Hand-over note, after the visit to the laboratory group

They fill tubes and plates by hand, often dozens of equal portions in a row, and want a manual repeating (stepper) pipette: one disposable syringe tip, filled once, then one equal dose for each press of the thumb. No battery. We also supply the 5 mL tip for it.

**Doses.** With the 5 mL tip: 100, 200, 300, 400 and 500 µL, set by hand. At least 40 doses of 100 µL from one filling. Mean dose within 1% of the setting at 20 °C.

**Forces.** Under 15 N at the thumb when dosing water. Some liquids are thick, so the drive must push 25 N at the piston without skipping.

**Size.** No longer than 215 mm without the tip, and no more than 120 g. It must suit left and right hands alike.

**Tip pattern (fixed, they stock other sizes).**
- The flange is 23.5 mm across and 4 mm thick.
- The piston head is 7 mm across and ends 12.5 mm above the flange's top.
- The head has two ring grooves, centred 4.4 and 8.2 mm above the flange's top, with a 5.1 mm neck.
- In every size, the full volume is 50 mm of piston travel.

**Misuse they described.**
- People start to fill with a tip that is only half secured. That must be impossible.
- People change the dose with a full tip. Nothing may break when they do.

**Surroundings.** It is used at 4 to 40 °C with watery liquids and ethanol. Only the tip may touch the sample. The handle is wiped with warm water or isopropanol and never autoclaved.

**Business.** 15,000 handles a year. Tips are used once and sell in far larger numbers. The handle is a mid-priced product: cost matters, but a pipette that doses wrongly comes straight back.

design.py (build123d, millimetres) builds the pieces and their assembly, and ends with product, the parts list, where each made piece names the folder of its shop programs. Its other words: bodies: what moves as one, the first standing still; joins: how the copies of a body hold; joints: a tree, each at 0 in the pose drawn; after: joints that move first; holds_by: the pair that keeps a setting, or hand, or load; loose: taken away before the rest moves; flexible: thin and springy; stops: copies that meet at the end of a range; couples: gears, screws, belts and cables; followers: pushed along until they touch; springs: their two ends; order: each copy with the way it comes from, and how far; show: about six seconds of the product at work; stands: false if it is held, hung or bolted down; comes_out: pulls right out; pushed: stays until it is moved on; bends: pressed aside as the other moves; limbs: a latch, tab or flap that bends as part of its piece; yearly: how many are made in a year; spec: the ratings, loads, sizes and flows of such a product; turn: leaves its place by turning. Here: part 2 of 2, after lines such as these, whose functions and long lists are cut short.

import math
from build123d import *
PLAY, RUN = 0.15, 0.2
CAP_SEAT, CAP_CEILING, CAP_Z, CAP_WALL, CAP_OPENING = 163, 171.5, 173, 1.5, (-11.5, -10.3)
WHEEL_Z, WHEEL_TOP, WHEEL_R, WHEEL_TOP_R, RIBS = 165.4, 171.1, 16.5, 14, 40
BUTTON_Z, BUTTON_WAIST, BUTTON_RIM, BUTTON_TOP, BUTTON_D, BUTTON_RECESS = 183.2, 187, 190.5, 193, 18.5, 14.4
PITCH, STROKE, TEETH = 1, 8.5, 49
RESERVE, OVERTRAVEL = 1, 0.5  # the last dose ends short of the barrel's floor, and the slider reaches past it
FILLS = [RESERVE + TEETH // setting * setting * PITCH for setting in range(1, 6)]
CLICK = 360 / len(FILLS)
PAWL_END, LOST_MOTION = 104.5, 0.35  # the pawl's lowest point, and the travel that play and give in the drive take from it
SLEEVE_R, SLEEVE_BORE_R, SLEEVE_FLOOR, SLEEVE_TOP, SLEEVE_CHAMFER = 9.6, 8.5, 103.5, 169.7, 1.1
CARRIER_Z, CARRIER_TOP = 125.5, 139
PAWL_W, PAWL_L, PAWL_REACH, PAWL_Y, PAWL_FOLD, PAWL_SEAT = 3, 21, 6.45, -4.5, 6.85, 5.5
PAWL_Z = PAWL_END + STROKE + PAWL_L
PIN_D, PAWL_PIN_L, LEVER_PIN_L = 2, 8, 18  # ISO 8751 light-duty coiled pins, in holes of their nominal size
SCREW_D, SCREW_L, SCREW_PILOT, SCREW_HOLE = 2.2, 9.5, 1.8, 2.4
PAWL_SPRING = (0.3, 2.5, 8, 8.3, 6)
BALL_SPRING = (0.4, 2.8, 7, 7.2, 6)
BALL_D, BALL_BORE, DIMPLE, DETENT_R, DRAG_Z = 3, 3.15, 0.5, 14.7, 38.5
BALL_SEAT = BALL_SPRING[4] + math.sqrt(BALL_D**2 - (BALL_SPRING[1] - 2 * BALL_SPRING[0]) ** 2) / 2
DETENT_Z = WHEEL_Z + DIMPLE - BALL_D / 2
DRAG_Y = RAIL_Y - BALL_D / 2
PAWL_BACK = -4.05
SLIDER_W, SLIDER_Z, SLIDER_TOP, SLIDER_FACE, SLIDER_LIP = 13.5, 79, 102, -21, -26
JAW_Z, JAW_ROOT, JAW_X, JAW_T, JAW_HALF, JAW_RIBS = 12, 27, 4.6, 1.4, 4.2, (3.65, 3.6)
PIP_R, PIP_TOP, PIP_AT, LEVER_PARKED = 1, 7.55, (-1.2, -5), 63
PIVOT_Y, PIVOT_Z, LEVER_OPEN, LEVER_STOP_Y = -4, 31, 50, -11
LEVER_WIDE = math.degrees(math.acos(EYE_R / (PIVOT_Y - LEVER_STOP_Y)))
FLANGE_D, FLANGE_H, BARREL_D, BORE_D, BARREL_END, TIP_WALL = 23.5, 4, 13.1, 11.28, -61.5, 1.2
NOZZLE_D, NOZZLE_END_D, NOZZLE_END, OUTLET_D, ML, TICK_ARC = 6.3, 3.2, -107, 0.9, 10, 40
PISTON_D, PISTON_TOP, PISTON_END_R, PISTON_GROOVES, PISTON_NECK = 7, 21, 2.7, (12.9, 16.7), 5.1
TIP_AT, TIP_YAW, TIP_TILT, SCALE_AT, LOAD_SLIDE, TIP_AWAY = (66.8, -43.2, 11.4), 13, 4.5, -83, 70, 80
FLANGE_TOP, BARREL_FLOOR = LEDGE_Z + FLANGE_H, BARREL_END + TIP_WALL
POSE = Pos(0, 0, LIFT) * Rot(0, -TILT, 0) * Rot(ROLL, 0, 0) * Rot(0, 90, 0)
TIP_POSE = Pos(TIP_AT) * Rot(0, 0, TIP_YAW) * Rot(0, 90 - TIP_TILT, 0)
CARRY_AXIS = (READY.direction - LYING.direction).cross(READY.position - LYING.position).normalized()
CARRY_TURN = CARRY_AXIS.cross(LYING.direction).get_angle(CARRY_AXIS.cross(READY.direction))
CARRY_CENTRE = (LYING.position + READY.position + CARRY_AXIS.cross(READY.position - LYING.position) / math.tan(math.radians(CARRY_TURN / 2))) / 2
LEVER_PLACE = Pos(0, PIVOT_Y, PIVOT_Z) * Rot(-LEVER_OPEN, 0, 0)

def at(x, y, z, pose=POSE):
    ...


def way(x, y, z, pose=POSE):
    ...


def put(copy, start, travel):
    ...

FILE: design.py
def act(name, joint, grip, where, by, curve, hold="Body-1"):
    return {"act": name, "joint": joint, "from": curve[0][0], "to": curve[-1][0], "grip": grip, "at": where, "hold": hold, "by": by, "curve": curve, "source": "worked"}


AXIAL, FORWARD, BACKWARD = way(0, 0, 1), way(0, -1, 0), way(0, 1, 0)
LEVER_END, THUMB, TIP_GRIP = at(0, -25, -27, POSE * LEVER_PLACE), at(0, SLIDER_FACE, SLIDER_TOP - 8), at(-BARREL_D / 2, 0, -30, TIP_POSE)
JAWS, LEAF = ["left jaw", "right jaw", ["Locking lever-1", "Carriage-1"]], [["Flange spring-1", "Tip barrel-1"]]
SEAL, PARKED = ["Tip piston-1", "Tip barrel-1"], LEVER_PARKED - LEVER_OPEN
DRAG = ["Ball spring-2", ["Ball-2", "Body-1"], ["Rack-1", "Body-1"], SEAL]
# Friction in N: the piston's lip at breakaway and running, the drag ball with its guide, and both together at the slider
LIP_START, LIP_RUN, DRAG_RUN = 3.5, 2.5, 1
SLIDE_START, SLIDE_RUN = LIP_START + DRAG_RUN, LIP_RUN + DRAG_RUN
WHITE, DARK, BLACK = "#e9e9e6 plastic", "#3f485a plastic", "#1c1d20 plastic"
product = {
    "name": "Manual stepper pipette with 5 mL syringe tip",
    "yearly": 15000,  # handles; the tips are used once and made in far greater numbers
    "pieces": {
        "Body": {"folder": "body", "material": "ABS", "finish": WHITE},
        "Dose chart": {"folder": "dose_chart", "material": "PET", "finish": "#46546e plastic", "flexible": True},
        "Head cap": {"folder": "head_cap", "material": "ABS", "finish": WHITE},
        "Flange spring": {"folder": "flange_spring", "material": "stainless spring steel 301", "finish": "stainless steel", "flexible": True},
        "Volume wheel": {"folder": "volume_wheel", "material": "acetal (POM)", "finish": DARK},
        "Cam sleeve": {"folder": "cam_sleeve", "material": "acetal (POM)", "finish": BLACK},
        "Fill stop": {"folder": "fill_stop", "material": "acetal (POM)", "finish": BLACK},
        "Plunger": {"folder": "plunger", "material": "PA6", "finish": DARK},
        "Button": {"folder": "button", "material": "PA6", "finish": WHITE},
        "Button top": {"folder": "button_top", "material": "PA6", "finish": DARK},
        "Pawl": {"folder": "pawl", "material": "stainless steel 420", "finish": "stainless steel"},
        "Carriage": {"folder": "carriage", "material": "acetal (POM)", "finish": DARK},
        "Rack": {"folder": "rack", "material": "PPS-GF40", "finish": BLACK},
        "Filling slider": {"folder": "filling_slider", "material": "acetal (POM)", "finish": DARK},
        "Locking lever": {"folder": "locking_lever", "material": "PA6", "finish": DARK},
        "Return spring": {"folder": "return_spring", "material": "stainless spring steel 301", "finish": "stainless steel"},
        "Pawl spring": {"folder": "pawl_spring", "material": "stainless spring steel 301", "finish": "stainless steel"},
        "Ball spring": {"folder": "ball_spring", "material": "stainless spring steel 301", "finish": "stainless steel"},
        "Tip barrel": {"folder": "tip_barrel", "material": "PP medical", "finish": "frosted clear plastic"},
        "Tip piston": {"folder": "tip_piston", "material": "HDPE", "finish": "#f2f2f0 plastic"},
        "Ball": {"bought": f"BALL {BALL_D}", "finish": "stainless steel"},
        "Screw": {"bought": f"TAPPING {SCREW_D}x{SCREW_L}", "finish": "stainless steel"},
        "Pawl pin": {"bought": f"coiled spring pin ISO 8751 {PIN_D} x {PAWL_PIN_L}", "material": "stainless spring steel 301", "finish": "stainless steel"},
        "Lever pin": {"bought": f"coiled spring pin ISO 8751 {PIN_D} x {LEVER_PIN_L}", "material": "stainless spring steel 301", "finish": "stainless steel"},
    },
    "bodies": {
        "frame": ["Body-1", "Dose chart-1", "Head cap-1", "Flange spring-1", "Ball spring-1"],
        "selector": ["Volume wheel-1", "Cam sleeve-1", "Fill stop-1", "Screw-1", "Return spring-1"],
        "detent": ["Ball-1"],
        "plunger": ["Plunger-1", "Button-1", "Button top-1", "Pawl pin-1", "Pawl spring-1"],
        "pawl": ["Pawl-1"],
        "carriage": ["Carriage-1", "Rack-1", "Screw-2", "Filling slider-1", "Lever pin-1", "Ball spring-2"],
        "drag": ["Ball-2"],
        "lever": ["Locking lever-1"],
        "barrel": ["Tip barrel-1"],
        "piston": ["Tip piston-1"],
    },
    "joins": [
        ["Dose chart-1", "Body-1", "glue"], ["Head cap-1", "Body-1", "snap"], ["Flange spring-1", "Body-1", "snap"],
        ["Volume wheel-1", "Cam sleeve-1", "snap"], ["Button-1", "Plunger-1", "snap"], ["Button top-1", "Button-1", "snap"],
        ["Pawl pin-1", "Plunger-1", "press"], ["Lever pin-1", "Carriage-1", "press"], ["Filling slider-1", "Rack-1", "snap"],
    ],
    "joints": [
        {"name": "wheel", "type": "hinge", "on": "frame", "moves": "selector", "at": at(0, 0, WHEEL_Z), "axis": AXIAL, "holds_by": ["Ball-1", "Volume wheel-1"]},
        {"name": "detent", "type": "slide", "on": "frame", "moves": "detent", "at": at(0, DETENT_R, DETENT_Z), "axis": AXIAL, "range": [-DIMPLE, 0]},
        {"name": "dose", "type": "slide", "on": "frame", "moves": "plunger", "at": at(0, 0, CAP_Z), "axis": way(0, 0, -1), "range": [0, STROKE]},
        {"name": "pawl", "type": "hinge", "on": "plunger", "moves": "pawl", "at": at(0, PAWL_Y, PAWL_Z), "axis": way(-1, 0, 0), "range": [0, PAWL_FOLD]},
        # The thumb drives it in filling and emptying, the pawl in dosing; a tip of true length ends it at 0; the range is that of setting 1
        {"name": "fill", "type": "slide", "on": "frame", "moves": "carriage", "at": at(0, 0, DRAG_Z), "axis": AXIAL, "range": [-OVERTRAVEL, FILLS[0]],
         "after": {"tip.turn": CARRY_TURN, "tip.slide": LOAD_SLIDE, "lever": -LEVER_OPEN}, "holds_by": ["Ball-2", "Body-1"]},
        {"name": "drag", "type": "slide", "on": "carriage", "moves": "drag", "at": at(0, DRAG_Y, DRAG_Z), "axis": BACKWARD, "range": [-0.5, 0]},
        # The jaws' crests hold it shut, the cheeks' pips hold it open
        {"name": "lever", "type": "hinge", "on": "carriage", "moves": "lever", "at": at(0, PIVOT_Y, PIVOT_Z), "axis": way(-1, 0, 0),
         "range": [-LEVER_OPEN, LEVER_WIDE - LEVER_OPEN], "holds_by": ["Locking lever-1", "Carriage-1"]},
        {"name": "tip", "type": "turn-slide", "on": "frame", "moves": "barrel", "at": list(CARRY_CENTRE), "axis": BACKWARD, "about": list(CARRY_AXIS),
         "range": {"slide": [-TIP_AWAY, LOAD_SLIDE], "turn": [0, CARRY_TURN]}, "loose": True, "after": {"tip.turn": CARRY_TURN, "lever": PARKED}},
        {"name": "piston", "type": "slide", "on": "barrel", "moves": "piston", "at": at(0, 0, 0, TIP_POSE), "axis": way(0, 0, 1, TIP_POSE),
         "range": [0, 66], "comes_out": True, "holds_by": SEAL},
    ],
    "stops": [
        {"joint": "dose", "at": 0, "between": ["Plunger-1", "Head cap-1"]},
        {"joint": "dose", "at": STROKE, "between": ["Plunger-1", "Cam sleeve-1"]},
        {"joint": "fill", "at": -OVERTRAVEL, "between": ["Filling slider-1", "Body-1"]},
        {"joint": "fill", "at": FILLS[0], "between": ["Carriage-1", "Fill stop-1"]},
        {"joint": "lever", "at": -LEVER_OPEN, "between": ["Locking lever-1", "left jaw"]},  # on both jaws
        {"joint": "lever", "at": LEVER_WIDE - LEVER_OPEN, "between": ["Locking lever-1", "Carriage-1"]},
        {"joint": "piston", "at": 0, "between": ["Tip piston-1", "Tip barrel-1"]},
    ],
    "limbs": [
        {"name": name, "of": "Carriage-1", "box": [[min(s * 3, s * 8), -5, JAW_Z - 1], [max(s * 3, s * 8), 5, JAW_ROOT - 0.1]],
         "at": at(s * (JAW_X + JAW_T / 2), 0, JAW_ROOT), "axis": way(0, s, 0), "range": [0, 4.5]} for name, s in (("left jaw", 1), ("right jaw", -1))
    ],
    "couples": [{"follows": "piston", "drive": "fill", "ratio": 1, "between": ["Tip piston-1", "Carriage-1"]}],
    "followers": [
        {"joint": "detent", "between": ["Ball-1", "Volume wheel-1"], "toward": 1},
        {"joint": "drag", "between": ["Ball-2", "Body-1"], "toward": 1},
        {"joint": "pawl", "between": ["Pawl-1", "Cam sleeve-1", "Rack-1"], "toward": 1},
        {"joint": "left jaw", "between": ["left jaw", "Locking lever-1"], "toward": -1},
        {"joint": "right jaw", "between": ["right jaw", "Locking lever-1"], "toward": -1},
        {"joint": "piston", "between": ["Tip piston-1", "left jaw"], "pushed": True},  # both jaws lift it, the carriage's ramp drives it down
    ],
    "springs": [
        {"copy": "Return spring-1", "from": ["selector", at(0, 0, SLEEVE_FLOOR)], "to": ["plunger", at(0, 0, CARRIER_Z)]},
        {"copy": "Pawl spring-1", "from": ["plunger", at(0, PAWL_BACK + PAWL_SPRING[4], PAWL_Z - PAWL_SEAT)], "to": ["pawl", at(0, PAWL_BACK, PAWL_Z - PAWL_SEAT)]},
        {"copy": "Ball spring-1", "from": ["frame", at(0, DETENT_R, DETENT_Z - BALL_SEAT)], "to": ["detent", at(0, DETENT_R, DETENT_Z - BALL_SEAT + BALL_SPRING[4])]},
        {"copy": "Ball spring-2", "from": ["carriage", at(0, DRAG_Y - BALL_SEAT, DRAG_Z)], "to": ["drag", at(0, DRAG_Y - BALL_SEAT + BALL_SPRING[4], DRAG_Z)]},
    ],
    "order": [
        {"put": ["Body-1"]},
        put("Cam sleeve-1", AXIAL, 75), put("Fill stop-1", way(0, 0, -1), 105), put("Screw-1", way(0, 0, -1), 110),
        {"group": "carriage", "steps": [
            {"put": ["Carriage-1"]}, put("Rack-1", FORWARD, 10), put("Screw-2", FORWARD, 15), put("Locking lever-1", way(0, 0, -1), 25),
            put("Lever pin-1", way(-1, 0, 0), 20), put("Ball spring-2", BACKWARD, 12), put("Ball-2", BACKWARD, 6)]},
        put("@carriage", way(0, 0, -1), 115), put("Filling slider-1", FORWARD, 15), put("Return spring-1", AXIAL, 70),
        {"group": "plunger", "steps": [
            {"put": ["Plunger-1"]}, put("Pawl spring-1", FORWARD, 14), put("Pawl-1", FORWARD, 10), put("Pawl pin-1", way(-1, 0, 0), 15)]},
        put("@plunger", AXIAL, 60), put("Ball spring-1", AXIAL, 35), put("Ball-1", AXIAL, 30), put("Volume wheel-1", AXIAL, 25),
        put("Head cap-1", AXIAL, 32), put("Button-1", AXIAL, 8), put("Button top-1", AXIAL, 6),
        put("Flange spring-1", FORWARD, 25), put("Dose chart-1", BACKWARD, 18),
        {"group": "tip", "steps": [{"put": ["Tip barrel-1"]}, put("Tip piston-1", way(0, 0, 1, TIP_POSE), 85)]}, put("@tip", [0, -1, 0], 30),
    ],
    "show": [
        {"move": {"tip.turn": CARRY_TURN}, "seconds": 0.6},
        {"move": {"lever": PARKED}, "seconds": 0.2},
        {"move": {"tip.slide": LOAD_SLIDE}, "seconds": 0.7},
        {"move": {"lever": -LEVER_OPEN}, "seconds": 0.6},
        {"move": {"wheel": -CLICK}, "seconds": 0.4},
        {"move": {"fill": FILLS[4]}, "seconds": 1},
        *[step for left in (FILLS[4] - LOST_MOTION - 5 * n for n in (1, 2, 3)) for step in (
            {"move": {"dose": STROKE - 5 - LOST_MOTION - RUN}, "seconds": 0.2, "steady": True},
            {"move": {"dose": STROKE, "fill": left}, "seconds": 0.3, "steady": True},
            {"move": {"dose": 0}, "seconds": 0.3})],
    ],
    "stands": False,
    "bends": LEAF,
    "spec": {
        "grams": 100, "wetted": ["Tip barrel-1", "Tip piston-1"], "meets": ["water", "ethanol"], "range_c": [4, 40],
        "loads": [{"joint": "dose", "newtons": 40}, {"joint": "fill", "newtons": 30}, {"joint": "lever", "newtons": 20}],
        "flows": [{"of": "water", "bar": 0.5, "in": at(0, 0, NOZZLE_END + 1, TIP_POSE), "out": at(0, 0, BARREL_FLOOR - 14, TIP_POSE), "bore": 0.8}],
        "acts": [
            act("syringe plunger", "piston", "Tip piston-1", at(0, 0, PISTON_TOP, TIP_POSE), [SEAL], [[5, 0], [4.7, LIP_START], [4, LIP_RUN], [0, LIP_RUN]], "Tip barrel-1"),
            act("open locking lever", "lever", "Locking lever-1", LEVER_END, JAWS,
                [[-LEVER_OPEN, 0], [-49.4, 5], [-47, 1.2], [-44, -1], [-40, 0], [-18, 0], [-14, 0.8], [-10, 0.4], [6, 0.4], [10, -0.3], [PARKED, 0]]),
            act("slide tip into foot", "tip.slide", "Tip barrel-1", TIP_GRIP, LEAF, [[0, 0], [65, 0], [66.5, 4], [68, 10], [69, 7], [69.7, 3], [LOAD_SLIDE, 4]]),
            act("close locking lever", "lever", "Locking lever-1", LEVER_END, JAWS,
                [[PARKED, 0], [10, 1], [6, 0.4], [-10, 0.4], [-18, 0], [-40, 0], [-45, 4], [-47, 1], [-49, -2], [-LEVER_OPEN, 1]]),
            act("volume dial", "wheel", "Volume wheel-1", at(0, -(WHEEL_R + WHEEL_TOP_R) / 2, (WHEEL_Z + WHEEL_TOP) / 2), ["Ball spring-1", ["Ball-1", "Volume wheel-1"]],
                [[0, 45], [3, 60], [5.5, 14], [CLICK - 5.5, 14], [CLICK - 3, -20], [CLICK, 0]]),
            act("fill with slider", "fill", "Filling slider-1", THUMB, DRAG, [[0, DRAG_RUN], [0.5, SLIDE_START], [2, SLIDE_RUN], [FILLS[0], SLIDE_RUN]]),
            # With a filled tip at setting 1; each further setting takes up the load a tooth earlier
            act("dose with button", "dose", "Button top-1", at(0, 0, BUTTON_TOP), ["Return spring-1", "Pawl spring-1", *DRAG],
                [[0, 2.3], [STROKE - PITCH, 4.4], [STROKE - PITCH + 0.2, 4.4 + SLIDE_START], [STROKE, 4.7 + SLIDE_RUN]]),
            act("empty with slider", "fill", "Filling slider-1", THUMB, DRAG, [[FILLS[0], DRAG_RUN], [FILLS[0] - 0.5, SLIDE_START], [FILLS[0] - 2, SLIDE_RUN], [0, SLIDE_RUN]]),
            act("pull tip out of foot", "tip.slide", "Tip barrel-1", TIP_GRIP, LEAF, [[LOAD_SLIDE, 11], [69.7, 12], [69, 7], [67.5, 3], [65, 0], [0, 0]]),
        ],
    },
}
